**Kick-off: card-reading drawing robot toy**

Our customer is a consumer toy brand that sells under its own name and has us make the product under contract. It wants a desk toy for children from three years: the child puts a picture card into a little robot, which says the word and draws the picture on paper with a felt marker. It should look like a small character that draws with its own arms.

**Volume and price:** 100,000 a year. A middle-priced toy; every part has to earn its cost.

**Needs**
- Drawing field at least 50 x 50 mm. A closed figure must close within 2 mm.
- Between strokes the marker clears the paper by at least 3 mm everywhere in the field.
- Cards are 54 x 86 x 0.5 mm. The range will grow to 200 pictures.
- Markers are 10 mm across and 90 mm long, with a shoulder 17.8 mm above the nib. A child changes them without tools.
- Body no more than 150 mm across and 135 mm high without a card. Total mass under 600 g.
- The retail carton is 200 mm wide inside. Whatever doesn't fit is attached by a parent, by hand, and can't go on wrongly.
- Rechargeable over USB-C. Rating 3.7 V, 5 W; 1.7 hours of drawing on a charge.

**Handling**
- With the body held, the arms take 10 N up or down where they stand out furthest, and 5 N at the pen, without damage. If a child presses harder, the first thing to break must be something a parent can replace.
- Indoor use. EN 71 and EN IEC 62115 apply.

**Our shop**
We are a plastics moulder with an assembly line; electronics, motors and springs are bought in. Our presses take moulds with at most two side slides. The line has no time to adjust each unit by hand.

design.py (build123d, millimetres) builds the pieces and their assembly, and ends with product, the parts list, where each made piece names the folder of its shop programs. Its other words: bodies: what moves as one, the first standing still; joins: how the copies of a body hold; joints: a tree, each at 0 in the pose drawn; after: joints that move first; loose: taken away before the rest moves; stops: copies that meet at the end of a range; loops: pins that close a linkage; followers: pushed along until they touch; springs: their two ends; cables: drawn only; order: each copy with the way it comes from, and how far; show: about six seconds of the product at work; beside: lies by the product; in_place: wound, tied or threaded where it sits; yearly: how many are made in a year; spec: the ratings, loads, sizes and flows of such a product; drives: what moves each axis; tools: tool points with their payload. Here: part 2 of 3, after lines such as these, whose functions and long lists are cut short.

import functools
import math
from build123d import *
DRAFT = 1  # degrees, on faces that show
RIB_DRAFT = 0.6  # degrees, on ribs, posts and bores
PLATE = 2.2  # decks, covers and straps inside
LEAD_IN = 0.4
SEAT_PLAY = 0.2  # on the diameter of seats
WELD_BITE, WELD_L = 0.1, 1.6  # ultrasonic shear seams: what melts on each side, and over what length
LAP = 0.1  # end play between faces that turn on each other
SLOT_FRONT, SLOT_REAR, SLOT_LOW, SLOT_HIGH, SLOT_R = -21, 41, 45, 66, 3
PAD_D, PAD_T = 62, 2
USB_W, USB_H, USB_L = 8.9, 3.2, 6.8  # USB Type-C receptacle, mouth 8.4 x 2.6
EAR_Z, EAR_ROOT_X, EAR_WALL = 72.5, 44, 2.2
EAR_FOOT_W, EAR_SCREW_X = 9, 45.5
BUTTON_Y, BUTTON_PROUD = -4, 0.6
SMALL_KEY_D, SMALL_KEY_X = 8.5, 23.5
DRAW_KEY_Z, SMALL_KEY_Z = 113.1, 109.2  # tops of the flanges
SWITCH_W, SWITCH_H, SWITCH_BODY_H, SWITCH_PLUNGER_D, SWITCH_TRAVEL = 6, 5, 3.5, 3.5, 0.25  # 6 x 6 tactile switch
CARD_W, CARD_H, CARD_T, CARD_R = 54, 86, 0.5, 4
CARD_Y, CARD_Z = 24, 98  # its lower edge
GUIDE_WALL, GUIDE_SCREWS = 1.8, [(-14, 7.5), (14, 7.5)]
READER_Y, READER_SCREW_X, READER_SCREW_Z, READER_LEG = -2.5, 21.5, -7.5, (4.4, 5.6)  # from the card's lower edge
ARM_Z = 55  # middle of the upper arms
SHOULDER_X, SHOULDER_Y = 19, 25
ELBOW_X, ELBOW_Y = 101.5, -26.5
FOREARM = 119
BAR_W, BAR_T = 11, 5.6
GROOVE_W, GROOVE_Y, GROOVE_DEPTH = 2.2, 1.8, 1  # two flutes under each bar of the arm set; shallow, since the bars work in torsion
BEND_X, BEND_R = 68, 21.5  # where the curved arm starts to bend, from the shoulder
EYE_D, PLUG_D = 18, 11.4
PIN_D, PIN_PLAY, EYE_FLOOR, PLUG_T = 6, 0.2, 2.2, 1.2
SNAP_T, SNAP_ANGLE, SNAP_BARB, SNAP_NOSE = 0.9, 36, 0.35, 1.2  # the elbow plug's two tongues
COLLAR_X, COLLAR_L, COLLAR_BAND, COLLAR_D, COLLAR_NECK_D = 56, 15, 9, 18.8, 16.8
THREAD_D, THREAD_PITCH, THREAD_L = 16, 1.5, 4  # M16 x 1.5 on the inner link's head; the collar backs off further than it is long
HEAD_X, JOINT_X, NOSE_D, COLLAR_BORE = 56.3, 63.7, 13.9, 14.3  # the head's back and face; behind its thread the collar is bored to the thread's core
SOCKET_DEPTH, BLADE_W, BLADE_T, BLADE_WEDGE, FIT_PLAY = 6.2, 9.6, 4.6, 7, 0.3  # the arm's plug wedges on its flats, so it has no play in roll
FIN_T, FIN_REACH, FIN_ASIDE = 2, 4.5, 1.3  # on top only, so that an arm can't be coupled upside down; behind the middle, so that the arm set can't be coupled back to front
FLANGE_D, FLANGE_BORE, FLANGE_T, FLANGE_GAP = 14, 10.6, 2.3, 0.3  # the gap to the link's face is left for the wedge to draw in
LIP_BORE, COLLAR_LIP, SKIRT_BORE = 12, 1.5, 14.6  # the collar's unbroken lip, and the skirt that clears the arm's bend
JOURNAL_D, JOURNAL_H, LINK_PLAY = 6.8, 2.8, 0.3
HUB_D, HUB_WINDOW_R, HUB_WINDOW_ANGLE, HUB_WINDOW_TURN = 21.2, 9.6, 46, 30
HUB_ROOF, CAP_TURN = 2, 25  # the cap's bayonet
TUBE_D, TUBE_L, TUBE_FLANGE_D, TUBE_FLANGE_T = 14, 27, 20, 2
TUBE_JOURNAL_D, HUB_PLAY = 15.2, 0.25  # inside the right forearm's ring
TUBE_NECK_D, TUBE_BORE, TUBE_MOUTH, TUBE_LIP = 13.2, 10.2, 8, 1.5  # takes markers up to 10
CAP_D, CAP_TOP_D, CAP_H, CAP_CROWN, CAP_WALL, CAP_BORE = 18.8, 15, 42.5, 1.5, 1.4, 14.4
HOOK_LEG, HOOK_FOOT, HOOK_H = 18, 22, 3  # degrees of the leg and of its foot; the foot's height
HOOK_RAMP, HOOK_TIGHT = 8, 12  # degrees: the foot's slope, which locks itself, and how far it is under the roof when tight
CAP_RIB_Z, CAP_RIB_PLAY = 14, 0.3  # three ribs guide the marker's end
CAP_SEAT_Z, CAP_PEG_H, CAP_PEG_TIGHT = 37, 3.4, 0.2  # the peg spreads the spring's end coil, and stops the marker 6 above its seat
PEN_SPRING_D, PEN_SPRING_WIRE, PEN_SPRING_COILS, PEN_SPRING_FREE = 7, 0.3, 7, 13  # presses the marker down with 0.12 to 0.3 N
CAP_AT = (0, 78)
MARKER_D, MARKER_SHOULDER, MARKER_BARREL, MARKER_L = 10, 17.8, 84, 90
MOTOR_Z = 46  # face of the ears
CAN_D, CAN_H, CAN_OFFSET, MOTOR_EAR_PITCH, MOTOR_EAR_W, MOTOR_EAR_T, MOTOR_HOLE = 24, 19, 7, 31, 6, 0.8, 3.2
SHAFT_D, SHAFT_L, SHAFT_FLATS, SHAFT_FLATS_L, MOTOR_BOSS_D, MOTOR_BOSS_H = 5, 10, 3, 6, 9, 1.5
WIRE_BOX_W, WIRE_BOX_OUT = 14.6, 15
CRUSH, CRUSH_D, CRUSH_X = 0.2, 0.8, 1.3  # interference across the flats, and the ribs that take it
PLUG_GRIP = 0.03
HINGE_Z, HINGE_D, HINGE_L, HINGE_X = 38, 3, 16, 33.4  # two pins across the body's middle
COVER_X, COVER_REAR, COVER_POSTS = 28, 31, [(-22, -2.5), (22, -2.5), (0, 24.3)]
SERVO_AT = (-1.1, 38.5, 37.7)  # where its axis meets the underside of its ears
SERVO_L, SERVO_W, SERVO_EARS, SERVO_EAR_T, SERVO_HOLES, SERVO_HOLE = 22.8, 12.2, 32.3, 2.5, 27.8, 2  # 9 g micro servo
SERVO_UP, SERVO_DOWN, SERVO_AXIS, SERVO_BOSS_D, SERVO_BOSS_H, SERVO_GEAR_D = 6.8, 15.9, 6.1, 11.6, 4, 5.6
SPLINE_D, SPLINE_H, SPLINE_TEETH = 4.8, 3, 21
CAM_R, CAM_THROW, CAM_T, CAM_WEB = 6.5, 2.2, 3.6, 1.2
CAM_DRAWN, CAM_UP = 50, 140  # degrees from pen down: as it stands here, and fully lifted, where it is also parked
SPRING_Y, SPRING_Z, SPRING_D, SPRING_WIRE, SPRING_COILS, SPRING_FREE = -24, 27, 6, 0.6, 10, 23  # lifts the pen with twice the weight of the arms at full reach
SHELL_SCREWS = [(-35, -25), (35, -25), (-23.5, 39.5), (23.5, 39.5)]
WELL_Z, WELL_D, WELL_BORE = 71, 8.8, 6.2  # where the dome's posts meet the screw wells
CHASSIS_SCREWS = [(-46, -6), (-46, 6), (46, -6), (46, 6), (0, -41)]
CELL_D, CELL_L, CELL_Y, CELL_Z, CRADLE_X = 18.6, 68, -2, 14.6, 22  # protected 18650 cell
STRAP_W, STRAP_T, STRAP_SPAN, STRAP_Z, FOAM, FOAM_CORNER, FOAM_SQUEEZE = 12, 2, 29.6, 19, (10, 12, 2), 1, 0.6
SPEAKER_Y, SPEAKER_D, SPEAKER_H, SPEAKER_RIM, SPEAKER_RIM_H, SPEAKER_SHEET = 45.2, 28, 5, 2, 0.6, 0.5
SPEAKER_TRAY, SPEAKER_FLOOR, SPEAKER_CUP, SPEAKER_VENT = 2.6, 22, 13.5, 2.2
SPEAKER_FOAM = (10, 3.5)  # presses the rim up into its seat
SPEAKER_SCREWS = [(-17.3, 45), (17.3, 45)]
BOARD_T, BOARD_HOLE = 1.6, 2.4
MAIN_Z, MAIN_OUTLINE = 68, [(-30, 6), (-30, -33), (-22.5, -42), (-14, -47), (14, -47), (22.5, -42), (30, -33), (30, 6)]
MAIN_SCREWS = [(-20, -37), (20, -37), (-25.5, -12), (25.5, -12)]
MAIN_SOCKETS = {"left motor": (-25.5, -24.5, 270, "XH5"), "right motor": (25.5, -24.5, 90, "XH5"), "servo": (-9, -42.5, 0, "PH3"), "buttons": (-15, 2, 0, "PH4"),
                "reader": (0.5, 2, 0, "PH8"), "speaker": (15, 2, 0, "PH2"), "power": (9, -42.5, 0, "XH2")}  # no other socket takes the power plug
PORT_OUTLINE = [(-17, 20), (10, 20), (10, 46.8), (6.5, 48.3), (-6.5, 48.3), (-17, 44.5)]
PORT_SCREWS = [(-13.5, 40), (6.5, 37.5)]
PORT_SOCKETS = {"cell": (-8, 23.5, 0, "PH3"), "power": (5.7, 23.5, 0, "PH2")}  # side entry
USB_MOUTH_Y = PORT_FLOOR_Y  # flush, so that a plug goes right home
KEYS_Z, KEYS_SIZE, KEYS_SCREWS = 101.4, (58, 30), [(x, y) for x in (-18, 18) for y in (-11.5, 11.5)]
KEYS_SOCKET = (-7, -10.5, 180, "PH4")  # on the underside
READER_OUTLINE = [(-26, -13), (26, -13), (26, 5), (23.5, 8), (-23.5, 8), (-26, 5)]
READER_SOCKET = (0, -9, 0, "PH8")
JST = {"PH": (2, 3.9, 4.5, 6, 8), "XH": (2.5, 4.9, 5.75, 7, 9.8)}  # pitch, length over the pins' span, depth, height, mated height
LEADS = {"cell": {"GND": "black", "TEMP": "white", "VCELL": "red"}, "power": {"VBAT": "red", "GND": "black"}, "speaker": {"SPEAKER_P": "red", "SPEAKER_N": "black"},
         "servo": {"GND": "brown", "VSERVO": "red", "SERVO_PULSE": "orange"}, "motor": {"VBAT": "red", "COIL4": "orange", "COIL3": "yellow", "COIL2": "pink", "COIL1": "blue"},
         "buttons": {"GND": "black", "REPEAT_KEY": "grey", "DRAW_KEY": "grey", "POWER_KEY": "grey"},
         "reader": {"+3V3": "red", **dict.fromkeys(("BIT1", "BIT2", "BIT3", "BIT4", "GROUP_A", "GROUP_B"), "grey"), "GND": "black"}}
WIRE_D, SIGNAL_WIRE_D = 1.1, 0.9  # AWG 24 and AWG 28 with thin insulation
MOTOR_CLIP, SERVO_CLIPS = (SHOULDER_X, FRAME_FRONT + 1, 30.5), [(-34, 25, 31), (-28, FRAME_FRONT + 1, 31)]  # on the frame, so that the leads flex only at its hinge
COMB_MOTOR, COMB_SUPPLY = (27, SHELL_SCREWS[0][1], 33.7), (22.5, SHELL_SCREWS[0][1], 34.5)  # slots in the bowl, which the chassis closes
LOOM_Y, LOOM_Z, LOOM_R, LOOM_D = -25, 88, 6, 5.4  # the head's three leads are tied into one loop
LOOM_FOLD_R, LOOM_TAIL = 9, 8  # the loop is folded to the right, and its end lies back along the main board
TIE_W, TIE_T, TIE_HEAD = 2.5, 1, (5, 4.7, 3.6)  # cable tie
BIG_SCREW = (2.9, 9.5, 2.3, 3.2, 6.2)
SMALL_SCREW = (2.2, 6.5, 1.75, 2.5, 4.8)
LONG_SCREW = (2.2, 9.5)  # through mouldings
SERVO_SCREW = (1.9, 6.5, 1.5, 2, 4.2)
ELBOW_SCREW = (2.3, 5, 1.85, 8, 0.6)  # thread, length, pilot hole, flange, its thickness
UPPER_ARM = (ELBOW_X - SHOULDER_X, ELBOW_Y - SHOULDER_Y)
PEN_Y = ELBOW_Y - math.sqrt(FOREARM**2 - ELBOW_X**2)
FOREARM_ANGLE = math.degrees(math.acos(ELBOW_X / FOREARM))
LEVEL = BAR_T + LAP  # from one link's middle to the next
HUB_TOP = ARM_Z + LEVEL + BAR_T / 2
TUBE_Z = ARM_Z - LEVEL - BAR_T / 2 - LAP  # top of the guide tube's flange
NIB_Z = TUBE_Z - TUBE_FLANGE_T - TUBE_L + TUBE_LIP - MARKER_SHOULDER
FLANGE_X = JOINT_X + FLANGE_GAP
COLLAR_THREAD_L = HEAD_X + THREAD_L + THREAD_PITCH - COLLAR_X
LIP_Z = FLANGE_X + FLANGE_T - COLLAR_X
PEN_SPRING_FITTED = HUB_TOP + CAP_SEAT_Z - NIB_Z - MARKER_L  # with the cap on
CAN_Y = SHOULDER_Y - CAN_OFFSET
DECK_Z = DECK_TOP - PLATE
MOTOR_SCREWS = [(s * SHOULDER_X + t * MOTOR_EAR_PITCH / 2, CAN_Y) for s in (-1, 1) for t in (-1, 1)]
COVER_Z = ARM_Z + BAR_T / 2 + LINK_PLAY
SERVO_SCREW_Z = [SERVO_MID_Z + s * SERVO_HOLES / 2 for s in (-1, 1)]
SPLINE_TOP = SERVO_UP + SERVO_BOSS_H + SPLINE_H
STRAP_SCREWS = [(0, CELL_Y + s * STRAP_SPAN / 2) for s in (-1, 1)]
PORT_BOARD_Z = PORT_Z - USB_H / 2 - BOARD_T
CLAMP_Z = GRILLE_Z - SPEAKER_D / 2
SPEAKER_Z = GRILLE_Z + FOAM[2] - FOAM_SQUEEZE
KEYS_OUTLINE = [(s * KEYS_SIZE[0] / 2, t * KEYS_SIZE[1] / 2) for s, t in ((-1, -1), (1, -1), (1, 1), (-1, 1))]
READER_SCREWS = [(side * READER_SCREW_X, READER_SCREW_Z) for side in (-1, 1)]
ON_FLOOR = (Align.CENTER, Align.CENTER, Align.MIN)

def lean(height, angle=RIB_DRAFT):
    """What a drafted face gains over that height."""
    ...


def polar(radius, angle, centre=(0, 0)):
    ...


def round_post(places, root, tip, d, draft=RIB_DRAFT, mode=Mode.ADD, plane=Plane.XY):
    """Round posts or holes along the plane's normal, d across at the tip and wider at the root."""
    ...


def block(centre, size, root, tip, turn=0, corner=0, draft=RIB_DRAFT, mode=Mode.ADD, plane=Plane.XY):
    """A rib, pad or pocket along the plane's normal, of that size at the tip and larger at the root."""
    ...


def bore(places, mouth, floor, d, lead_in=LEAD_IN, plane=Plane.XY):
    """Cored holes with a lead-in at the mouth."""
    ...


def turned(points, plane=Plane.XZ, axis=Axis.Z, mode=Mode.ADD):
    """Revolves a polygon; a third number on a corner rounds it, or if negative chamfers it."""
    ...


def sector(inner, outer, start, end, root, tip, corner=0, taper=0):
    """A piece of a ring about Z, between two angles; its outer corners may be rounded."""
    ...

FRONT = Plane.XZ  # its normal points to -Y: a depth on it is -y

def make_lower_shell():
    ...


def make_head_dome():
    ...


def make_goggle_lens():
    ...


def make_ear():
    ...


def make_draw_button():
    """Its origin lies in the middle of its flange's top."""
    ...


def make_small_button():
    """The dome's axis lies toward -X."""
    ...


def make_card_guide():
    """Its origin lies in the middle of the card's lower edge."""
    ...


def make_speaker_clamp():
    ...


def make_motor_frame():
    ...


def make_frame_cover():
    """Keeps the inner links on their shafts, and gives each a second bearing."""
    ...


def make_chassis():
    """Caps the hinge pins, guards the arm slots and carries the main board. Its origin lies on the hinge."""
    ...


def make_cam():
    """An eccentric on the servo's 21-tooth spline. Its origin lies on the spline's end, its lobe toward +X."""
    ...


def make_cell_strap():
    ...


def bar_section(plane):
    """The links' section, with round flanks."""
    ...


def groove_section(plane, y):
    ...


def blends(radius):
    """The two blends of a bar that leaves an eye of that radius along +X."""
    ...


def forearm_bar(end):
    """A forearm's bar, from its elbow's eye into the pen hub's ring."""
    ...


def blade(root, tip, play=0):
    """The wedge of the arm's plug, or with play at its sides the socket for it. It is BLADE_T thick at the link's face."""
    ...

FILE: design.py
def inner_link(side):
    """The right (1) or left (-1) inner link; they differ in the way for the arm's fin. Its origin lies on the shoulder's axis. Its bar is solid, so that it outlasts the arm set, which the user can change."""
    shoulder = MOTOR_Z + SHAFT_L - SHAFT_FLATS_L - ARM_Z
    with BuildPart() as link:
        extrude(bar_section(Plane.YZ.offset(1)), amount=HEAD_X)
        # Hub on the motor shaft's flats, with a journal for the cover
        turned([(0, shoulder), (BAR_W / 2, shoulder), (BAR_W / 2 + 0.15, 0), (BAR_W / 2 + 0.05, BAR_T / 2), (JOURNAL_D / 2, BAR_T / 2), (JOURNAL_D / 2, BAR_T / 2 + JOURNAL_H - LEAD_IN),
                (JOURNAL_D / 2 - LEAD_IN, BAR_T / 2 + JOURNAL_H), (0, BAR_T / 2 + JOURNAL_H)])
        round_post([(0, 0)], BAR_T / 2 + JOURNAL_H, BAR_T / 2 - 0.2, JOURNAL_D - 3.4, mode=Mode.SUBTRACT)
        with BuildSketch(Plane.XY.offset(shoulder)):
            Circle((SHAFT_D + 0.1) / 2)
            Rectangle(SHAFT_D + 1, SHAFT_FLATS + 0.1, mode=Mode.INTERSECT)
        extrude(amount=SHAFT_FLATS_L + 0.3, mode=Mode.SUBTRACT)
        chamfer(link.faces().sort_by(Axis.Z).filter_by(Plane.XY)[0].inner_wires()[0].edges(), 0.3)
        # Four crush ribs bear on the flats, so that the link has no backlash however the bore comes out
        ribs = [(x * CRUSH_X, y * ((SHAFT_FLATS - CRUSH + CRUSH_D) / 2)) for x in (-1, 1) for y in (-1, 1)]
        round_post(ribs, shoulder + SHAFT_FLATS_L + 0.3, shoulder + 1, CRUSH_D, 0)
        round_post(ribs, shoulder + 1, shoulder + 0.4, CRUSH_D - 2 * lean(0.6, 20), 20)
        # Threaded head, with a plain nose that pilots the collar
        r, end = THREAD_D / 2, HEAD_X + THREAD_L
        turned([(HEAD_X - 0.3, 0), (HEAD_X, r), (end - LEAD_IN, r), (end + 0.6, NOSE_D / 2), (JOINT_X, NOSE_D / 2, -LEAD_IN), (JOINT_X, 0)], Plane.XY, Axis.X)
        # Wedge-shaped socket with its lead-in, and the way for the arm's fin
        add(blade(JOINT_X, JOINT_X - SOCKET_DEPTH, FIT_PLAY), mode=Mode.SUBTRACT)
        chamfer(link.faces().filter_by(Plane.YZ).sort_by(Axis.X)[-1].inner_wires()[0].edges(), 0.3)
        block((side * FIN_ASIDE, (FIN_REACH + FIT_PLAY) / 2), (FIN_T + FIT_PLAY, FIN_REACH + FIT_PLAY), JOINT_X, JOINT_X - SOCKET_DEPTH, corner=0.4, mode=Mode.SUBTRACT, plane=Plane.YZ)
    return link.part


def make_right_inner_link():
    return inner_link(1)


def make_left_inner_link():
    return inner_link(-1)


def make_collar():
    """A union nut, M16 x 1.5. Its origin lies in its inner face, its axis along Z. The bore only narrows from the mouth to the lip, so the core can be unscrewed."""
    r, back, relief = THREAD_D / 2, LIP_Z + COLLAR_LIP, COLLAR_THREAD_L + 0.8
    outside = [(COLLAR_D / 2 - lean(COLLAR_BAND), 0, 0.4), (COLLAR_D / 2, COLLAR_BAND - 0.6), (COLLAR_NECK_D / 2 + lean(COLLAR_L - COLLAR_BAND), COLLAR_BAND + 0.2), (COLLAR_NECK_D / 2, COLLAR_L, 0.4)]
    inside = [(SKIRT_BORE / 2, COLLAR_L), (SKIRT_BORE / 2 - 0.5, back), (LIP_BORE / 2, back, -LEAD_IN), (LIP_BORE / 2, LIP_Z), (COLLAR_BORE / 2, LIP_Z),
              (COLLAR_BORE / 2 + lean(LIP_Z - relief), relief), (r, COLLAR_THREAD_L), (r + lean(COLLAR_THREAD_L), 0, -0.3)]
    with BuildPart() as collar:
        turned(outside + inside)
    return collar.part


def make_arm_flange():
    """Welded to the curved arm once the collar is on. The collar's lip bears on it all round."""
    r = FLANGE_BORE / 2
    with BuildPart() as flange:
        turned([(r - WELD_BITE, 0), (FLANGE_D / 2, 0, -0.3), (FLANGE_D / 2, FLANGE_T), (r + 0.2, FLANGE_T), (r - WELD_BITE, WELD_L)])
    return flange.part


def curved_arm(side):
    """The right (1) or left (-1) curved arm, from the shoulder's axis along +X. The right one has its pin below, the left one above."""
    centre, elbow = (BEND_X, -side * BEND_R), (UPPER_ARM[0], side * UPPER_ARM[1])
    span = math.dist(centre, elbow)
    bend = 90 - math.degrees(math.atan2(UPPER_ARM[1] + BEND_R, UPPER_ARM[0] - BEND_X) + math.acos(BEND_R / span))
    on_bend = lambda angle: polar(BEND_R, side * (90 - angle), centre)
    towards_elbow = lambda short: Vector(elbow) + (Vector(on_bend(bend)) - Vector(elbow)).normalized() * short
    lap = -side * BAR_T / 2
    with BuildPart() as arm:
        with BuildLine() as path:
            Line((FLANGE_X + FLANGE_T + 0.5, 0), on_bend(0))
            ThreePointArc(on_bend(0), on_bend(bend / 2), on_bend(bend))
            Line(on_bend(bend), towards_elbow(EYE_D / 2 - 2.2))
        sweep(bar_section(Plane.YZ.offset(FLANGE_X + FLANGE_T + 0.5)), path.wire())
        with Locations(Pos(*elbow) * Rot(0, 0, 180 - side * bend)):
            add(blends(EYE_D / 2))
        with BuildLine() as groove:
            ThreePointArc(on_bend(0), on_bend(bend / 2), on_bend(bend))
            Line(on_bend(bend), towards_elbow(EYE_D / 2 + 1))
        for y in (-GROOVE_Y, GROOVE_Y):
            sweep(groove_section(Plane.YZ.offset(BEND_X), y), groove.wire(), mode=Mode.SUBTRACT)
        # Elbow eye; it is cored from the lap, and carries the pin
        eye = Plane.XY.shift_origin((*elbow, 0))
        turned([(0, -lap), (EYE_D / 2 - 0.05, -lap, -0.3), (EYE_D / 2, 0), (EYE_D / 2 - 0.05, lap), (EYE_D / 2 - 1.8, lap), (EYE_D / 2 - 1.9, -lap / 4), (PIN_D / 2 + 1.1, -lap / 4), (PIN_D / 2 + 1, lap),
                (PIN_D / 2, lap), (PIN_D / 2, lap - side * (EYE_FLOOR + 2 * LAP - 0.3)), (PIN_D / 2 - 0.3, lap - side * (EYE_FLOOR + 2 * LAP)), (0, lap - side * (EYE_FLOOR + 2 * LAP))],
               Plane(eye.origin, x_dir=(1, 0, 0), z_dir=(0, -1, 0)), Axis(eye.origin, (0, 0, 1)))
        bore([elbow], lap - side * (EYE_FLOOR + 2 * LAP), -lap / 3, ELBOW_SCREW[2], 0.3)
        # Seat and shoulder for the flange, and the plug: a wedge with one fin
        shoulder, tip = FLANGE_X + FLANGE_T, JOINT_X - SOCKET_DEPTH + 2 * FLANGE_GAP
        turned([(FLANGE_X - 0.1, 0), (FLANGE_X, FLANGE_BORE / 2), (shoulder, FLANGE_BORE / 2), (shoulder, (LIP_BORE - 0.4) / 2), (shoulder + 1, (LIP_BORE - 0.4) / 2), (BEND_X - 0.2, 0)], Plane.XY, Axis.X)
        add(blade(FLANGE_X + 0.1, tip))
        with BuildSketch(Plane.XZ.offset(-side * FIN_ASIDE)) as fin:
            Polygon((tip + 0.2, 0), (FLANGE_X + 0.1, 0), (FLANGE_X + 0.1, FIN_REACH), (tip + 0.8, FIN_REACH), (tip + 0.3, FIN_REACH - 0.5), align=None)
        extrude(fin.sketch, amount=FIN_T / 2, both=True)
    return arm.part


def make_right_curved_arm():
    return curved_arm(1)


def make_left_curved_arm():
    return curved_arm(-1)


def elbow_eye(up):
    """A forearm's eye at the origin, with the recess for screw and plug above (1) or below (-1)."""
    face = up * BAR_T / 2
    turned([(PIN_D / 2 + PIN_PLAY / 2 + 0.3, -face), (EYE_D / 2 - 0.05, -face), (EYE_D / 2, 0), (EYE_D / 2 - 0.05, face, -0.3), (PLUG_D / 2 + 0.3, face), (PLUG_D / 2 + SEAT_PLAY / 2, face - up * 0.3),
            (PLUG_D / 2 + SEAT_PLAY / 2 - lean(BAR_T - EYE_FLOOR), up * EYE_FLOOR - face), (PIN_D / 2 + PIN_PLAY / 2, up * EYE_FLOOR - face), (PIN_D / 2 + PIN_PLAY / 2, up * 0.3 - face)])
    with BuildPart(mode=Mode.PRIVATE) as windows:  # through the floor; the plug's tongues catch under their edge
        for middle in (90, 270):
            sector(PLUG_D / 2 - SNAP_T - SNAP_BARB - 0.15, (PLUG_D + SEAT_PLAY) / 2, middle - SNAP_ANGLE / 2 - 3, middle + SNAP_ANGLE / 2 + 3, -BAR_T / 2, BAR_T / 2)
    add(windows.part, mode=Mode.SUBTRACT)


def make_left_forearm():
    """From the elbow along +X. Its ring is the top of the pen hub, with the two windows of the cap's bayonet. The guide tube is welded in at its top, away from the bearing."""
    seam = TUBE_NECK_D / 2 - lean(BAR_T) - WELD_BITE
    with BuildPart() as ring:
        turned([(TUBE_NECK_D / 2 + 0.3, -BAR_T / 2), (HUB_D / 2 - 0.05, -BAR_T / 2), (HUB_D / 2, 0), (HUB_D / 2 - 0.05, BAR_T / 2, -0.15),
                (seam, BAR_T / 2), (seam, BAR_T / 2 - WELD_L), ((TUBE_NECK_D + SEAT_PLAY) / 2 - lean(BAR_T - WELD_L), BAR_T / 2 - HUB_ROOF + 0.1), ((TUBE_NECK_D + SEAT_PLAY) / 2, 0.3 - BAR_T / 2)])
    with BuildPart() as windows:
        for middle in (HUB_WINDOW_TURN, HUB_WINDOW_TURN + 180):
            start, end = middle - HUB_WINDOW_ANGLE / 2, middle + HUB_WINDOW_ANGLE / 2
            sector(TUBE_NECK_D / 2 - 1, HUB_WINDOW_R, start, end, -BAR_T / 2, BAR_T, corner=0.9, taper=RIB_DRAFT)
            sector(TUBE_NECK_D / 2 - 1.2, HUB_WINDOW_R - 0.15, start - CAP_TURN, middle, -BAR_T / 2, BAR_T / 2 - HUB_ROOF, corner=0.9, taper=RIB_DRAFT)
    with BuildPart() as forearm:
        forearm_bar(FOREARM - TUBE_NECK_D / 2 - 0.8)
        elbow_eye(1)
        with Locations((FOREARM, 0, 0)):
            add(ring.part)
            add(windows.part, mode=Mode.SUBTRACT)
    return forearm.part


def make_right_forearm():
    """From the elbow along +X. Its tall ring turns on the guide tube."""
    top, bore_r = LEVEL + BAR_T / 2, (TUBE_JOURNAL_D + HUB_PLAY) / 2
    with BuildPart() as ring:
        turned([(bore_r + 0.3, -BAR_T / 2), (HUB_D / 2 - 0.05, -BAR_T / 2), (HUB_D / 2, 0), (HUB_D / 2 - lean(top), top), (bore_r - lean(top + BAR_T / 2), top), (bore_r, 0.3 - BAR_T / 2)])
    with BuildPart() as forearm:
        forearm_bar(FOREARM - bore_r - 0.6)
        elbow_eye(-1)
        with Locations((FOREARM, 0, 0)):
            add(ring.part)
    return forearm.part


def make_elbow_plug():
    """Hides the elbow's screw, and snaps in. Its origin lies in its outer face."""
    r, catch = PLUG_D / 2, -BAR_T - LAP
    skirt, barb = r - 0.05, r + SEAT_PLAY / 2 + SNAP_BARB
    with BuildPart() as plug:
        turned([(0, 0), (r, 0, -0.3), (r, -PLUG_T), (0, -PLUG_T)])
        for middle in (0, 180):  # feet that stand on the eye's floor
            sector(skirt - PLUG_T, skirt, middle - SNAP_ANGLE, middle + SNAP_ANGLE, EYE_FLOOR - BAR_T, -PLUG_T)
        for middle in (90, 270):  # tongues
            with BuildSketch(Plane.XZ.rotated((0, 0, middle - SNAP_ANGLE / 2))) as tongue:
                Polygon((skirt - SNAP_T - 0.1, -PLUG_T), (skirt - SNAP_T, catch - SNAP_NOSE), (skirt - 0.2, catch - SNAP_NOSE), (barb, catch - 0.2), (barb, catch), (skirt, catch), (skirt, -PLUG_T), align=None)
            revolve(tongue.sketch, Axis.Z, SNAP_ANGLE)
    return plug.part


def make_guide_tube():
    """Its origin lies on top of its flange. Its shoulder seats under the left forearm's ring, and leaves the right one free."""
    r, neck, top, bottom = TUBE_D / 2, 2 * LEVEL + LAP, HUB_TOP - TUBE_Z, -TUBE_FLANGE_T - TUBE_L
    with BuildPart() as tube:
        turned([(TUBE_MOUTH / 2, bottom), (r - lean(TUBE_L, DRAFT), bottom, 1), (r, -TUBE_FLANGE_T), (TUBE_FLANGE_D / 2, -TUBE_FLANGE_T, 0.6), (TUBE_FLANGE_D / 2, 0), (TUBE_JOURNAL_D / 2, 0), (TUBE_JOURNAL_D / 2 - lean(neck), neck),
                (TUBE_NECK_D / 2, neck), (TUBE_NECK_D / 2 - lean(BAR_T), top - 0.2), (TUBE_NECK_D / 2 - 0.25, top), (TUBE_BORE / 2 + lean(top - bottom), top), (TUBE_BORE / 2, bottom + TUBE_LIP), (TUBE_MOUTH / 2, bottom + TUBE_LIP)])
    return tube.part


def hook_ramp():
    return Plane((*polar(CAP_D / 2 - 1, HOOK_TIGHT - HOOK_FOOT), -HUB_ROOF), z_dir=(0, -lean(1, HOOK_RAMP), 1))


def make_pen_cap():
    """Its two hooks drop through the hub's windows, and wedge tight under the hub's roof when it is turned clockwise."""
    r, top, peg = CAP_D / 2, CAP_TOP_D / 2, PEN_SPRING_D - 2 * PEN_SPRING_WIRE
    with BuildPart() as hook:
        sector(CAP_BORE / 2, r - 0.1, -HOOK_FOOT, 0, -HUB_ROOF - HOOK_H, -1)
        split(bisect_by=hook_ramp(), keep=Keep.BOTTOM)
        sector(CAP_BORE / 2, r - 0.1, 0, HOOK_LEG, -HUB_ROOF - HOOK_H, 0)
    with BuildPart() as cap:
        for turn in (30, 150, 270):  # ribs that guide the marker's end, with a lead-in
            block(polar(MARKER_D / 2 + CAP_RIB_PLAY + 2.5, turn), (5, 1), CAP_H, CAP_RIB_Z, turn)
        round_post([(0, 0)], CAP_RIB_Z, CAP_RIB_Z + 3, MARKER_D, 30, Mode.SUBTRACT)
        turned([(0, 0), (r - CAP_WALL / 2, 0), (top - CAP_WALL / 2, CAP_H), (0, CAP_H)], mode=Mode.INTERSECT)
        with BuildSketch(Plane.XZ) as profile:
            with BuildLine():
                Polyline((top - CAP_WALL, CAP_H - CAP_WALL), (CAP_BORE / 2, 0), (r, 0), (top, CAP_H))
                TangentArc((0, CAP_H + CAP_CROWN), (top, CAP_H), tangent=(1, 0))
                Line((0, CAP_H + CAP_CROWN), (0, CAP_H + CAP_CROWN - CAP_WALL))
                TangentArc((0, CAP_H + CAP_CROWN - CAP_WALL), (top - CAP_WALL, CAP_H - CAP_WALL), tangent=(1, 0))
            make_face()
            fillet(profile.vertices().sort_by_distance((top, CAP_H, 0))[0], 0.8)
        revolve(axis=Axis.Z)
        # Seat and hollow peg for the spring, whose end coil is pushed tight on the peg's root
        roof, tip = CAP_H + CAP_CROWN - CAP_WALL, CAP_SEAT_Z - CAP_PEG_H
        turned([(peg / 2 - 1.3, roof), (PEN_SPRING_D / 2 + 0.1, roof), (PEN_SPRING_D / 2, CAP_SEAT_Z), ((peg + CAP_PEG_TIGHT) / 2, CAP_SEAT_Z), ((peg + CAP_PEG_TIGHT) / 2, CAP_SEAT_Z - 1), (peg / 2 - 0.15, CAP_SEAT_Z - 1.5),
                (peg / 2 - 0.25, tip), (peg / 2 - 1.2, tip)])
        with PolarLocations(0, 2):
            add(hook.part)
    return cap.part


def make_pen_spring():  # the room that its coils take with the cap on the hub
    with BuildPart() as spring:
        with BuildSketch():
            Circle(PEN_SPRING_D / 2)
            Circle(PEN_SPRING_D / 2 - PEN_SPRING_WIRE, mode=Mode.SUBTRACT)
        extrude(amount=PEN_SPRING_FITTED)
    return spring.part


def make_card():
    with BuildPart() as card:
        with BuildSketch():
            RectangleRounded(CARD_W, CARD_H, CARD_R)
        extrude(amount=CARD_T)
    return card.part


def make_base_pad():
    with BuildPart() as pad:
        Cylinder(PAD_D / 2, PAD_T, align=ON_FLOOR)
    return pad.part


def make_cell_foam():
    with BuildPart() as foam:
        with BuildSketch():
            RectangleRounded(*FOAM[:2], FOAM_CORNER)
        extrude(amount=FOAM[2])
    return foam.part


def make_speaker_foam():
    with BuildPart() as foam:
        with BuildSketch():
            RectangleRounded(*SPEAKER_FOAM, FOAM_CORNER)
        extrude(amount=FOAM[2])
    return foam.part


def make_return_spring():  # the room that its coils take
    with BuildPart() as spring:
        with BuildSketch():
            Circle(SPRING_D / 2)
            Circle(SPRING_D / 2 - SPRING_WIRE, mode=Mode.SUBTRACT)
        extrude(amount=DECK_Z - SPRING_Z)
    return spring.part


def bare_board(outline, holes):
    with BuildPart() as board:
        with BuildSketch():
            Polygon(*outline, align=None)
            with Locations(*holes):
                Circle(BOARD_HOLE / 2, mode=Mode.SUBTRACT)
        extrude(amount=BOARD_T, dir=(0, 0, 1))
    return board.part


def make_main_board():
    return bare_board(MAIN_OUTLINE, MAIN_SCREWS)


def make_port_board():
    return bare_board(PORT_OUTLINE, PORT_SCREWS)


def make_button_board():
    return bare_board(KEYS_OUTLINE, KEYS_SCREWS)


def make_reader_board():
    return bare_board(READER_OUTLINE, READER_SCREWS)


# Bought parts


def make_marker_barrel():
    """The marker's origin is the point of its nib."""
    with BuildPart() as barrel:
        turned([(1.6, 5), (2.6, 5, 0.4), (2.8, 11.5), (3.7, 14), (3.8, MARKER_SHOULDER), (MARKER_D / 2, MARKER_SHOULDER), (MARKER_D / 2, MARKER_BARREL), (4, MARKER_BARREL), (4, 20), (1.6, 14)])
    return barrel.part


def make_marker_nib():
    with BuildPart() as nib:  # with the ink store behind it
        turned([(0, 0), (0.55, 0, 0.5), (1.6, 3.2, 3), (1.6, 20), (4, 20), (4, MARKER_BARREL - 5), (0, MARKER_BARREL - 5)])
    return nib.part


def make_marker_end():
    with BuildPart() as end:
        turned([(0, MARKER_BARREL - 5), (4, MARKER_BARREL - 5), (4, MARKER_BARREL), (MARKER_D / 2, MARKER_BARREL), (MARKER_D / 2, MARKER_BARREL + 1.5, 0.5), (3.4, MARKER_BARREL + 1.5),
                (3.3, MARKER_L), (2.2, MARKER_L), (2.2, MARKER_BARREL + 1), (0, MARKER_BARREL + 1)])
        with Locations((0, 0, MARKER_BARREL + 1.5)):
            with PolarLocations(3.4, 6):
                Box(1.2, 0.9, MARKER_L - MARKER_BARREL - 1.8, align=ON_FLOOR)
    return end.part


def make_stepper_motor():
    """The ears' face lies on z = 0, the shaft on the Z axis, the can toward -Y."""
    with BuildPart() as motor:
        with Locations((0, -CAN_OFFSET, -CAN_H)):
            Cylinder(CAN_D / 2, CAN_H, align=ON_FLOOR)
        fillet(motor.edges().group_by(Axis.Z)[0], 0.8)
        with BuildSketch():
            with Locations((0, -CAN_OFFSET)):
                SlotCenterToCenter(MOTOR_EAR_PITCH, MOTOR_EAR_W)
                with GridLocations(MOTOR_EAR_PITCH, 0, 2, 1):
                    Circle(MOTOR_HOLE / 2, mode=Mode.SUBTRACT)
        extrude(amount=-MOTOR_EAR_T)
        Cylinder(MOTOR_BOSS_D / 2, MOTOR_BOSS_H, align=ON_FLOOR)
        Cylinder(SHAFT_D / 2 + 0.05, 12, mode=Mode.SUBTRACT)  # the shaft's bush
    return motor.part


def make_stepper_wire_cover():
    with BuildPart() as cover:
        with Locations((0, -CAN_OFFSET - WIRE_BOX_OUT, 1 - CAN_H)):
            Box(WIRE_BOX_W, WIRE_BOX_OUT, CAN_H - 2.5, align=(Align.CENTER, Align.MIN, Align.MIN))
        fillet(cover.edges().filter_by(Axis.Z), 1)
        with Locations((0, -CAN_OFFSET, -CAN_H)):
            Cylinder(CAN_D / 2, CAN_H, align=ON_FLOOR, mode=Mode.SUBTRACT)
    return cover.part


def make_stepper_shaft():
    with BuildPart() as shaft:
        with Locations((0, 0, -5.9)):
            Cylinder(SHAFT_D / 2, SHAFT_L + 5.9, align=ON_FLOOR)
        with Locations(*[(0, side * (SHAFT_FLATS + SHAFT_D) / 2, SHAFT_L - SHAFT_FLATS_L) for side in (-1, 1)]):
            Box(SHAFT_D, SHAFT_D, SHAFT_FLATS_L, align=ON_FLOOR, mode=Mode.SUBTRACT)
    return shaft.part


def make_servo_case():
    """The ears' underside lies on z = 0, the output on the Z axis, the longer end toward -X."""
    middle = SERVO_AXIS - SERVO_L / 2
    with BuildPart() as case:
        with Locations((middle, 0, -SERVO_DOWN)):
            Box(SERVO_L, SERVO_W, SERVO_UP + SERVO_DOWN, align=ON_FLOOR)
        fillet(case.edges().filter_by(Axis.Z), 0.6)
        with BuildSketch():
            with Locations((middle, 0)):
                RectangleRounded(SERVO_EARS, SERVO_W, 1)
                with GridLocations(SERVO_HOLES, 0, 2, 1):
                    Circle(SERVO_HOLE / 2, mode=Mode.SUBTRACT)
        extrude(amount=SERVO_EAR_T)
        with BuildSketch(Plane.XY.offset(SERVO_UP)):
            Circle(SERVO_BOSS_D / 2)
            with Locations((-SERVO_BOSS_D / 2 - 0.8, 0)):
                Circle(SERVO_GEAR_D / 2)
        extrude(amount=SERVO_BOSS_H)
        with Locations((0, 0, SERVO_UP + SERVO_BOSS_H)):
            Hole(SPLINE_D / 2 + 0.05, 2.1)
    return case.part


def make_servo_output():
    with BuildPart() as output:
        with Locations((0, 0, SPLINE_TOP - SPLINE_H - 2)):
            Cylinder(SPLINE_D / 2, SPLINE_H + 2, align=ON_FLOOR)
        with Locations((0, 0, SPLINE_TOP - SPLINE_H + 0.4)):
            with PolarLocations(SPLINE_D / 2, SPLINE_TEETH):
                Box(0.48, 0.3, SPLINE_H, align=ON_FLOOR, mode=Mode.SUBTRACT)
        with Locations((0, 0, SPLINE_TOP)):
            Hole(1, SPLINE_H + 1.5)
    return output.part


def make_speaker_basket():
    """The rim's front lies on z = 0, and the sound goes to +Z."""
    a, b, g, t = SPEAKER_D / 2 - SPEAKER_RIM - 0.8, SPEAKER_FLOOR / 2, -SPEAKER_RIM_H, SPEAKER_SHEET
    with BuildPart() as basket:
        turned([(0, -SPEAKER_TRAY), (b, -SPEAKER_TRAY), (a, g), (SPEAKER_D / 2, g), (SPEAKER_D / 2, g - t), (a + t, g - t), (b + 0.4, -SPEAKER_TRAY - t), (SPEAKER_CUP / 2, -SPEAKER_TRAY - t),
                (SPEAKER_CUP / 2, -SPEAKER_H, 0.5), (0, -SPEAKER_H)])
        with PolarLocations((SPEAKER_CUP + SPEAKER_FLOOR) / 4, 6):
            Cylinder(SPEAKER_VENT / 2, 2 * SPEAKER_H, mode=Mode.SUBTRACT)
    return basket.part


def make_speaker_cone():
    a, g, c, low = SPEAKER_D / 2 - SPEAKER_RIM, -SPEAKER_RIM_H, SPEAKER_CUP * 0.36, 0.6 - SPEAKER_TRAY
    with BuildPart() as cone:  # with the gasket on its rim
        turned([(0, low + 1.2), (c / 2, low + 0.9), (c, low), (a - 2.5, g), (SPEAKER_D / 2, g), (SPEAKER_D / 2, 0), (a, 0), (a, g + 0.25), (a - 2.5, g + 0.25), (c, low + 0.25), (c / 2, low + 1.15), (0, low + 1.45)])
    return cone.part


def make_speaker_terminals():
    with BuildPart() as terminals:
        with Locations((0, -(SPEAKER_FLOOR + SPEAKER_CUP) / 4, -SPEAKER_TRAY - SPEAKER_SHEET - 0.6)):
            Box(5, 3.6, 0.6, align=ON_FLOOR)
    return terminals.part


def make_cell():
    with BuildPart() as cell:
        Cylinder(CELL_D / 2, CELL_L)
        fillet(cell.edges().filter_by(GeomType.CIRCLE), 0.8)
    return cell.part

def make_switch_body():
    with BuildPart() as body:
        Box(SWITCH_W, SWITCH_W, SWITCH_BODY_H, align=ON_FLOOR)
        with GridLocations(SWITCH_W + 1.5, 4.5, 2, 2):
            Box(1.5, 0.7, 0.3, align=ON_FLOOR)
        with Locations((0, 0, SWITCH_BODY_H)):
            Hole(SWITCH_PLUNGER_D / 2 + 0.1, 1 + SWITCH_TRAVEL)
    return body.part


def make_switch_plunger():
    with BuildPart() as plunger:
        with Locations((0, 0, SWITCH_BODY_H - 1)):
            Cylinder(SWITCH_PLUNGER_D / 2, SWITCH_H - SWITCH_BODY_H + 1, align=ON_FLOOR)
        chamfer(plunger.faces().sort_by(Axis.Z)[-1].edges(), 0.15)
    return plunger.part


def make_usb_socket():
    """USB Type-C; its origin lies on the board under its mouth, which faces +Y."""
    with BuildPart() as socket:
        block((0, USB_H / 2), (USB_W, USB_H), 0, USB_L, corner=1.2, draft=0, plane=FRONT)
        block((0, USB_H / 2), (8.4, 2.6), 0, 6.2, corner=1, draft=0, mode=Mode.SUBTRACT, plane=FRONT)
        block((0, USB_H / 2), (6.7, 0.7), 6.2, 1.5, draft=0, plane=FRONT)
    return socket.part


def connector_size(kind):
    pitch, extra, deep, high, mated = JST[kind[:2]]
    return pitch * (int(kind[2]) - 1) + extra, deep, high, mated


def make_socket(kind):
    """A keyed JST header, its mouth toward +Z."""
    long, deep, high, _ = connector_size(kind)
    with BuildPart() as socket:
        Box(long, deep, high, align=ON_FLOOR)
        with Locations((0, 0, 1.5)):
            Box(long - 1.2, deep - 1.2, high, align=ON_FLOOR, mode=Mode.SUBTRACT)
        with Locations((0, -deep / 2, 2.5)):
            Box(1.4, 1.4, high, align=ON_FLOOR, mode=Mode.SUBTRACT)
    return socket.part


def make_plug(kind):
    long, deep, high, mated = connector_size(kind)
    with BuildPart() as plug:
        with Locations((0, 0, 1.5)):
            Box(long - 1.2, deep - 1.2 + PLUG_GRIP, mated - 1.5, align=ON_FLOOR)
        with Locations((0, 0, mated - 1)):
            Box(long, deep - 0.6, 1, align=ON_FLOOR)
        with Locations((0, 0.6 - deep / 2, 2.7)):
            Box(1.2, 1.1, mated - 3.2, align=ON_FLOOR)  # key
    return plug.part


def make_cable_tie():
    """Drawn round the loom, which runs along Y."""
    r = LOOM_D / 2
    with BuildPart() as strap:
        with Locations((-r - TIE_T / 2, 0, -r - TIE_HEAD[2] / 2)):
            Box(*TIE_HEAD)
        fillet(strap.edges().filter_by(Axis.Z), 1)
        with BuildSketch(Plane.XZ):
            for size, mode in ((r + TIE_T, Mode.ADD), (r, Mode.SUBTRACT)):
                Circle(size, mode=mode)
                Rectangle(size, size, align=(Align.MAX, Align.MAX), mode=mode)
        extrude(amount=TIE_W / 2, both=True)
    return strap.part


def cross_recess(d, top):
    with Locations((0, 0, top)):
        for turn in (0, 90):
            Box(d, d / 4, d * 0.8, rotation=(0, 0, turn), mode=Mode.SUBTRACT)


def make_tapping_screw(d, length):
    head, high = 1.9 * d, 0.83 * d
    with BuildPart() as screw:
        turned([(0, -length), (0.1 * d, -length), (d / 2, 0.8 * d - length), (d / 2, 0), (head / 2, 0), (head / 2, 0.58 * high), (head / 3, high), (0, high)])
        cross_recess(d, high)
    return screw.part


def make_elbow_screw():
    d, length, _, flange, thick = ELBOW_SCREW
    with BuildPart() as screw:
        turned([(0, -length), (0.3 * d, -length), (d / 2, 0.6 - length), (d / 2, 0), (flange / 2, 0), (flange / 2, thick), (2.2, thick), (2.1, 1.9, 0.8), (0, 1.9)])
        cross_recess(d, 1.9)
    return screw.part


def make_cam_screw():
    with BuildPart() as screw:
        turned([(0, -5), (0.75, -5), (1, -4.75), (1, 0), (2, 0), (2, 0.7), (1.2, 1.6), (0, 1.6)])
        cross_recess(2, 1.6)
    return screw.part


def make_hinge_pin():
    with BuildPart() as pin:
        Cylinder(HINGE_D / 2, HINGE_L, align=ON_FLOOR)
        chamfer(pin.edges().filter_by(GeomType.CIRCLE), 0.3)
    return pin.part


def lying(x, y, z, turn=0):
    """Places what is drawn along Z so that it lies along +X, then turned about the upright."""
    return Pos(x, y, z) * Rot(0, 0, turn) * Rot(0, 90, 0)


def shoulder(side):
    return Pos(side * SHOULDER_X, SHOULDER_Y, ARM_Z) * Rot(0, 0, 90 - side * 90)


def forearm_at(side):
    return Pos(side * ELBOW_X, ELBOW_Y, ARM_Z - side * LEVEL) * Rot(0, 0, 90 + side * (90 + FOREARM_ANGLE))


def elbow_face(side, depth):
    """On the elbow's axis, that far under the forearm's outer face, with +Z pointing out of it."""
    return forearm_at(side) * Rot(90 + side * 90, 0, 0) * Pos(0, 0, BAR_T / 2 - depth)


UPSIDE_DOWN = Rot(180, 0, 0)
MOTORS = [Pos(side * SHOULDER_X, SHOULDER_Y, MOTOR_Z) for side in (-1, 1)]
SERVO = lying(*SERVO_AT)
SPLINE = SERVO * Rot(0, 0, CAM_DRAWN)
SPEAKER = Pos(0, SPEAKER_Y, SPEAKER_Z) * Rot(-90, 0, 180)
MAIN_BOARD = Pos(0, 0, MAIN_Z)
PORT_BOARD = Pos(0, 0, PORT_BOARD_Z)
KEYS_BOARD = Pos(0, BUTTON_Y, KEYS_Z)
READER_BOARD = Pos(0, CARD_Y + READER_Y - BOARD_T, CARD_Z) * Rot(-90, 0, 180)
SWITCHES = [Pos(x, BUTTON_Y, KEYS_Z + BOARD_T) for x in (-SMALL_KEY_X, 0, SMALL_KEY_X)]
MARKER = Pos(0, PEN_Y, NIB_Z)


def on_board(board, socket, below=False):
    """Where a top-entry socket stands, its mouth toward +Z."""
    x, y, turn, _ = socket
    return board * Pos(x, y, 0 if below else BOARD_T) * Rot(0, 180 * below, turn)


def side_entry(socket):
    x, y, _, kind = socket
    _, deep, high, _ = connector_size(kind)
    return PORT_BOARD * Pos(x, y + high / 2, BOARD_T + deep / 2) * Rot(0, 0, 180) * Rot(-90, 0, 0)


HEADERS = {**{name: (on_board(MAIN_BOARD, socket), socket[3]) for name, socket in MAIN_SOCKETS.items()},
           "button board": (on_board(KEYS_BOARD, KEYS_SOCKET, True), KEYS_SOCKET[3]), "reader board": (on_board(READER_BOARD, READER_SOCKET, True), READER_SOCKET[3]),
           "port cell": (side_entry(PORT_SOCKETS["cell"]), "PH3"), "port power": (side_entry(PORT_SOCKETS["power"]), "PH2")}


def headers(*names):
    return [HEADERS[name][0] for name in names]


if __name__ == "__main__":
    ear, small_button, collar, plug = make_ear(), make_small_button(), make_collar(), make_elbow_plug()
    motor, wire_cover, shaft, pin = make_stepper_motor(), make_stepper_wire_cover(), make_stepper_shaft(), make_hinge_pin()
    switch, plunger, elbow_screw, flange = make_switch_body(), make_switch_plunger(), make_elbow_screw(), make_arm_flange()
    big, small, long, servo_screw = (make_tapping_screw(*screw[:2]) for screw in (BIG_SCREW, SMALL_SCREW, LONG_SCREW, SERVO_SCREW))
    sockets = {kind: make_socket(kind) for kind in ("XH5", "XH2", "PH2", "PH3", "PH4", "PH8")}
    plugs = {kind: make_plug(kind) for kind in sockets}
    assembly = Compound(children=[
        Pos() * make_lower_shell(),  # Lower shell-1
        Pos() * make_base_pad(),  # Base pad-1
        Pos() * make_head_dome(),  # Head dome-1
        Pos() * make_goggle_lens(),  # Goggle lens-1
        *[Pos(0, 0, EAR_Z) * Rot(0, 0, turn) * ear for turn in (180, 0)],  # Ear
        Pos(0, BUTTON_Y, DRAW_KEY_Z) * make_draw_button(),  # Draw button-1
        *[Pos(x, BUTTON_Y, SMALL_KEY_Z) * Rot(0, 0, math.degrees(math.atan2(BUTTON_Y, x))) * small_button for x in (-SMALL_KEY_X, SMALL_KEY_X)],  # Small button
        Pos(0, CARD_Y, CARD_Z) * make_card_guide(),  # Card guide-1
        Pos(0, CARD_Y + CARD_T / 2, CARD_Z + CARD_H / 2) * Rot(90, 0, 0) * make_card(),  # Card-1
        Pos(0, SPEAKER_SCREWS[0][1], CLAMP_Z) * make_speaker_clamp(),  # Speaker clamp-1
        Pos(0, SPEAKER_SCREWS[0][1], CLAMP_Z) * make_speaker_foam(),  # Speaker foam-1
        SPEAKER * make_speaker_basket(),  # Speaker basket-1
        SPEAKER * make_speaker_cone(),  # Speaker cone-1
        SPEAKER * make_speaker_terminals(),  # Speaker terminals-1
        Pos(0, 0, HINGE_Z) * make_chassis(),  # Chassis-1
        *[Rot(0, 0, turn) * lying(HINGE_X, 0, HINGE_Z) * pin for turn in (180, 0)],  # Hinge pin
        Pos(0, SPRING_Y, SPRING_Z) * make_return_spring(),  # Return spring-1
        Pos() * make_motor_frame(),  # Motor frame-1
        Pos(0, 0, COVER_Z) * make_frame_cover(),  # Frame cover-1
        *[place * motor for place in MOTORS],  # Stepper motor
        *[place * wire_cover for place in MOTORS],  # Stepper wire cover
        *[place * shaft for place in MOTORS],  # Stepper shaft
        SERVO * make_servo_case(),  # Servo case-1
        SPLINE * make_servo_output(),  # Servo output-1
        SPLINE * Pos(0, 0, SPLINE_TOP) * make_cam(),  # Cam-1
        SPLINE * Pos(0, 0, SPLINE_TOP + CAM_WEB) * make_cam_screw(),  # Cam screw-1
        shoulder(-1) * make_left_inner_link(),  # Left inner link-1
        shoulder(1) * make_right_inner_link(),  # Right inner link-1
        *[shoulder(side) * lying(COLLAR_X, 0, 0) * collar for side in (-1, 1)],  # Collar
        *[shoulder(side) * lying(FLANGE_X, 0, 0) * flange for side in (-1, 1)],  # Arm flange
        shoulder(-1) * make_left_curved_arm(),  # Left curved arm-1
        shoulder(1) * make_right_curved_arm(),  # Right curved arm-1
        forearm_at(-1) * make_left_forearm(),  # Left forearm-1
        forearm_at(1) * make_right_forearm(),  # Right forearm-1
        *[elbow_face(side, BAR_T - EYE_FLOOR - LAP) * elbow_screw for side in (-1, 1)],  # Elbow screw
        *[elbow_face(side, 0) * plug for side in (-1, 1)],  # Elbow plug
        Pos(0, PEN_Y, TUBE_Z) * make_guide_tube(),  # Guide tube-1
        MARKER * make_marker_barrel(),  # Marker barrel-1
        MARKER * make_marker_nib(),  # Marker nib-1
        MARKER * make_marker_end(),  # Marker end-1
        Pos(*CAP_AT, HUB_ROOF + HOOK_H) * make_pen_cap(),  # Pen cap-1
        Pos(*CAP_AT, HUB_ROOF + HOOK_H + CAP_SEAT_Z - PEN_SPRING_FITTED) * make_pen_spring(),  # Pen spring-1
        lying(0, CELL_Y, CELL_Z) * make_cell(),  # Cell-1
        Pos(0, CELL_Y, CELL_Z + CELL_D / 2 - FOAM_SQUEEZE) * make_cell_foam(),  # Cell foam-1
        Pos(0, CELL_Y, STRAP_Z) * make_cell_strap(),  # Cell strap-1
        MAIN_BOARD * make_main_board(),  # Main board-1
        PORT_BOARD * make_port_board(),  # Port board-1
        KEYS_BOARD * make_button_board(),  # Button board-1
        READER_BOARD * make_reader_board(),  # Reader board-1
        Pos(0, USB_MOUTH_Y, PORT_BOARD_Z + BOARD_T) * make_usb_socket(),  # USB socket-1
        *[place * switch for place in SWITCHES],  # Switch body
        *[place * plunger for place in SWITCHES],  # Switch plunger
        *[place * sockets["XH5"] for place in headers("left motor", "right motor")],  # Motor socket
        *[place * plugs["XH5"] for place in headers("left motor", "right motor")],  # Motor plug
        HEADERS["power"][0] * sockets["XH2"],  # Power socket-1
        HEADERS["power"][0] * plugs["XH2"],  # Power plug-1
        *[place * sockets["PH2"] for place in headers("speaker", "port power")],  # Two-way socket
        *[place * plugs["PH2"] for place in headers("speaker", "port power")],  # Two-way plug
        *[place * sockets["PH3"] for place in headers("servo", "port cell")],  # Three-way socket
        *[place * plugs["PH3"] for place in headers("servo", "port cell")],  # Three-way plug
        *[place * sockets["PH4"] for place in headers("buttons", "button board")],  # Four-way socket
        *[place * plugs["PH4"] for place in headers("buttons", "button board")],  # Four-way plug
        *[place * sockets["PH8"] for place in headers("reader", "reader board")],  # Eight-way socket
        *[place * plugs["PH8"] for place in headers("reader", "reader board")],  # Eight-way plug
        Pos(0, LOOM_Y, LOOM_Z) * make_cable_tie(),  # Cable tie-1
        *[Pos(x, y, WELL_Z - PLATE) * UPSIDE_DOWN * big for x, y in SHELL_SCREWS],  # Shell screw
        *[Pos(x, y, MOTOR_Z) * big for x, y in MOTOR_SCREWS],  # Motor screw
        *[lying(SERVO_AT[0] + SERVO_EAR_T, SERVO_AT[1], z) * servo_screw for z in SERVO_SCREW_Z],  # Servo screw
        *[Pos(x, y, COVER_Z + PLATE) * long for x, y in COVER_POSTS],  # Cover screw
        *[Pos(x, y, HINGE_Z + PLATE) * long for x, y in CHASSIS_SCREWS],  # Chassis screw
        *[Pos(x, y, STRAP_Z + PLATE) * long for x, y in STRAP_SCREWS],  # Strap screw
        *[MAIN_BOARD * Pos(x, y, BOARD_T) * small for x, y in MAIN_SCREWS],  # Main board screw
        *[PORT_BOARD * Pos(x, y, BOARD_T) * small for x, y in PORT_SCREWS],  # Port board screw
        *[KEYS_BOARD * Pos(x, y) * UPSIDE_DOWN * small for x, y in KEYS_SCREWS],  # Button board screw
        *[READER_BOARD * Pos(x, y) * UPSIDE_DOWN * small for x, y in READER_SCREWS],  # Reader board screw
        *[Pos(x, y + CARD_Y, CARD_Z - PLATE) * UPSIDE_DOWN * long for x, y in GUIDE_SCREWS],  # Guide screw
        *[Pos(x, y, CLAMP_Z - PLATE) * UPSIDE_DOWN * long for x, y in SPEAKER_SCREWS],  # Speaker screw
        *[Pos(side * EAR_SCREW_X, 0, SLOT_HIGH) * UPSIDE_DOWN * long for side in (-1, 1)],  # Ear screw
    ])


def copies(name, count):
    return [f"{name}-{k + 1}" for k in range(count)]


def put(names, way=(0, 0, 1), travel=60):
    return {"put": [names] if isinstance(names, str) else names, "from": list(way), "travel": travel}


def made(name, material, finish, **more):
    return {name: {"folder": name.lower().replace(" ", "_"), "material": material, "finish": finish, **more}}


def bought(name, material, finish, grams, **more):
    return {"bought": name, "material": material, "finish": finish, "grams": grams, **more}


def thread(male, d, pitch, start, end):
    return {"threads": [{"male": male, "d": d, "pitch": pitch, "from": start, "to": end}]}


UP, DOWN, LEFT, RIGHT, AHEAD, BEHIND = (0, 0, 1), (0, 0, -1), (-1, 0, 0), (1, 0, 0), (0, -1, 0), (0, 1, 0)


def lead(name):
    """Where a harness leaves its plug, the way out, and the step from each pin to the next. Side-entry sockets count their pins the other way."""
    place, kind = HEADERS[name]
    step = place.x_axis.direction * JST[kind[:2]][0] * (-1 if name.startswith("port") else 1)
    return "body", (place * Pos(0, 0, connector_size(kind)[3])).position, place.z_axis.direction, step


def harness(name, start, way, plug, folded=False):
    """The wires of a lead, each from its pin at the start to the pin of the same number in the plug.
    The way gives body, point, direction, and the line from the first wire to the last; folded signal wires lie in two layers."""
    (body, at, out, step), (_, mouth, up, pitch), wires = start, lead(plug), []
    d = SIGNAL_WIRE_D if folded else WIRE_D
    for k, colour in enumerate(LEADS[name].values()):
        rank = k - (len(LEADS[name]) - 1) / 2
        through = [[body, list(Vector(at) + Vector(step) * rank), list(out)]]
        for carrier, point, direction, row in way:
            along = Vector(direction).normalized()
            across = (Vector(row) - along * Vector(row).dot(along)).normalized()
            shift = (across * rank + along.cross(across) * (-1) ** k * 0.87) / 2 if folded else across * rank
            through.append([carrier, list(Vector(point) + shift * d), list(direction)])
        through.append(["body", list(mouth + pitch * rank), list(-up)])
        wires.append({"d": d, "finish": f"{colour} plastic", "through": through})
    return wires


def on(body, *way, side=1):
    """Points of a way on that body, mirrored for the left side."""
    return [(body, (side * x, y, z), (side * u, v, w), (a, side * b, side * c)) for (x, y, z), (u, v, w), (a, b, c) in way]


def motor_lead(side):
    start = ("motor frame", (side * SHOULDER_X, CAN_Y - WIRE_BOX_OUT, MOTOR_CLIP[2]), AHEAD, (0, 0, side * WIRE_D))
    way = on("motor frame", (MOTOR_CLIP, AHEAD, UP), side=side) + on(
        "body", ((18.5, -12, 32.5), (0.2, -1, 0.2), UP), ((24, -18, 33.7), (1, -0.8, 0), UP), (COMB_MOTOR, AHEAD, UP), ((30, -32, 35.5), (1, -0.7, 0.7), UP), ((34, -33.5, 44), UP, (-0.4, 1, 0)),
        ((34, -33.5, 55), UP, (0.3, 1, 0)), ((34, -33.5, 68), UP, (1, 1, 0)), ((34, -33.5, 79), UP, (1, 1, 0)), ((30.3, -30.3, 85.5), (-1, 0.8, 0), (0.5, 1, 0)), side=side)
    return harness("motor", start, way, "left motor" if side < 0 else "right motor")


def supply_way(side):
    """Under the motor's lead, through the comb and up the shaft to the main board's front edge."""
    return on("body", ((25, -12.5, 27), (-0.7, -1, -0.1), DOWN), ((22.3, -18.5, 30), (0, -1, 1.2), DOWN), (COMB_SUPPLY, AHEAD, DOWN), ((25, -33.5, 35.5), (1, -1, 0.5), DOWN), ((29, -37, 44), UP, (0.3, -1, 0)),
              ((29, -37, 68), UP, (-0.7, -1, 0)), ((26.5, -37.5, 79), (-0.5, 0, 1), (-0.4, -1, 0)), ((16, -40.5, 86), (-1, -0.4, 0), (0.4, -1, 0)), side=side)


def loom(x, out):
    """The tied loop, folded over the main board, that far from its middle. It lets the head lie in a nest behind the body while its leads are plugged in."""
    front, fold, top, bottom = LOOM_Y - TIE_W, LOOM_FOLD_R - x, LOOM_Z + out, LOOM_Z - 2 * LOOM_R - out
    leg = [((x, front), AHEAD, RIGHT), ((x + fold, front - fold), RIGHT, BEHIND), ((x + 2 * fold, front), BEHIND, LEFT), ((x + 2 * fold, front + LOOM_TAIL), BEHIND, LEFT)]
    return on("body", ((x, LOOM_Y + TIE_W, top), AHEAD, RIGHT), *[((*place, top), way, row) for place, way, row in leg],
              ((x + 2 * fold, front + LOOM_TAIL + LOOM_R + out, LOOM_Z - LOOM_R), DOWN, LEFT), *[((*place, bottom), [-v for v in way], row) for place, way, row in leg[::-1]])


def over_socket(name):
    x, y = MAIN_SOCKETS[name][:2]
    return on("body", ((0.7 * x, y - 16, 79), (x / 15, 1, 0.5), RIGHT), ((x, y - 5.5, 84), BEHIND, RIGHT))


def tilt(cam):
    """Degrees that the frame is tilted back, with the cam that far from pen down; the tilt itself turns the cam back a little."""
    back = lambda turn: math.degrees(CAM_THROW * (math.cos(math.radians(CAM_DRAWN)) - math.cos(math.radians(turn))) / SERVO_AT[1])
    return back(cam - back(cam))


def stroke_to(x, y):
    """The pen-down move to x, y: the marker stands on the paper, and the holder sinks round it."""
    return {**shoulders_for(x, y), "marker": round(lean(y, -tilt(0)) - NIB_Z, 1)}


def shoulders_for(x, y):
    """The two shoulder angles that put the nib at x, y."""
    reach, rest, angles = math.hypot(*UPPER_ARM), math.atan2(-UPPER_ARM[1], UPPER_ARM[0]), {}
    for name, side in (("left shoulder", -1), ("right shoulder", 1)):
        out, ahead = side * x - SHOULDER_X, SHOULDER_Y - y
        span = math.hypot(out, ahead)
        angles[name] = round(math.degrees(math.atan2(ahead, out) - math.acos((reach**2 + span**2 - FOREARM**2) / (2 * reach * span)) - rest), 1)
    return angles


PINK, PURPLE = "#f5479b plastic", "#9b5fd0 plastic"
STEPPER = "geared stepper motor 24BYJ48, 3.7 V winding 25 ohm, 1:64, 0.034 N m, shaft 5 mm"
MICRO_SERVO = "hobby servo micro 9 g, plastic gears, 0.15 N m"  # at 4.8 V
TACT = "tactile switch 6 x 6 x 5, surface mount, 1.6 N"
LOUDSPEAKER = "film-cone loudspeaker 28 mm, 8 ohm, 0.5 W"
FELT_PEN = "felt marker 10 x 90, black"
PEN_DOWN, PEN_UP = -CAM_DRAWN, CAM_UP - CAM_DRAWN
HOUSE = [(-30, -160), (0, -172), (30, -160), (30, -110), (-30, -110), (-30, -160), (30, -160)]
SOLDERED = {"Main board-1": ["Motor socket-1", "Motor socket-2", "Power socket-1", "Two-way socket-1", "Three-way socket-1", "Four-way socket-1", "Eight-way socket-1"],
            "Port board-1": ["USB socket-1", "Two-way socket-2", "Three-way socket-2"], "Button board-1": [*copies("Switch body", 3), "Four-way socket-2"], "Reader board-1": ["Eight-way socket-2"]}
KEYS = {"power": ("Small button-1", -SMALL_KEY_X), "draw": ("Draw button-1", 0), "repeat": ("Small button-2", SMALL_KEY_X)}

product = {
    "name": "Card-reading drawing robot JQR-02",
    "yearly": 100000,
    "pieces": {
        **made("Lower shell", "ABS", PINK), **made("Head dome", "ABS", PINK), **made("Ear", "ABS", PINK), **made("Goggle lens", "PC", "#7c2a16 plastic"),
        **made("Draw button", "ABS", PINK), **made("Small button", "ABS", PINK), **made("Card guide", "ABS", "black plastic"), **made("Speaker clamp", "ABS", PURPLE),
        **made("Chassis", "ABS", PURPLE), **made("Motor frame", "ABS", PURPLE), **made("Frame cover", "ABS", PURPLE), **made("Cell strap", "ABS", PURPLE),
        **made("Cam", "acetal (POM)", "white plastic"), **made("Return spring", "spring steel", "steel"),
        **made("Left inner link", "ABS", PINK, **thread(True, THREAD_D, THREAD_PITCH, [HEAD_X + THREAD_L, 0, 0], [HEAD_X, 0, 0])),
        **made("Right inner link", "ABS", PINK, **thread(True, THREAD_D, THREAD_PITCH, [HEAD_X + THREAD_L, 0, 0], [HEAD_X, 0, 0])),
        **made("Collar", "ABS", PURPLE, **thread(False, THREAD_D, THREAD_PITCH, [0, 0, 0], [0, 0, COLLAR_THREAD_L])), **made("Arm flange", "ABS", PINK),
        **made("Left curved arm", "ABS", PINK), **made("Right curved arm", "ABS", PINK), **made("Left forearm", "ABS", PINK), **made("Right forearm", "ABS", PINK),
        **made("Elbow plug", "ABS", PINK), **made("Guide tube", "ABS", PINK), **made("Pen cap", "ABS", PINK),
        **made("Card", "card", "#e9a9bd paint"), **made("Base pad", "rubber", "black rubber"),
        **made("Cell foam", "foam", "black foam"), **made("Speaker foam", "foam", "black foam"), **made("Pen spring", "stainless steel 304", "steel"),
        **made("Main board", "FR4", "green"), **made("Port board", "FR4", "green"), **made("Button board", "FR4", "green"), **made("Reader board", "FR4", "green"),
        "Stepper motor": bought(STEPPER, "zinc steel", "zinc steel", 32), "Stepper wire cover": bought(STEPPER, "abs", "blue plastic", 1), "Stepper shaft": bought(STEPPER, "brass", "brass", 2),
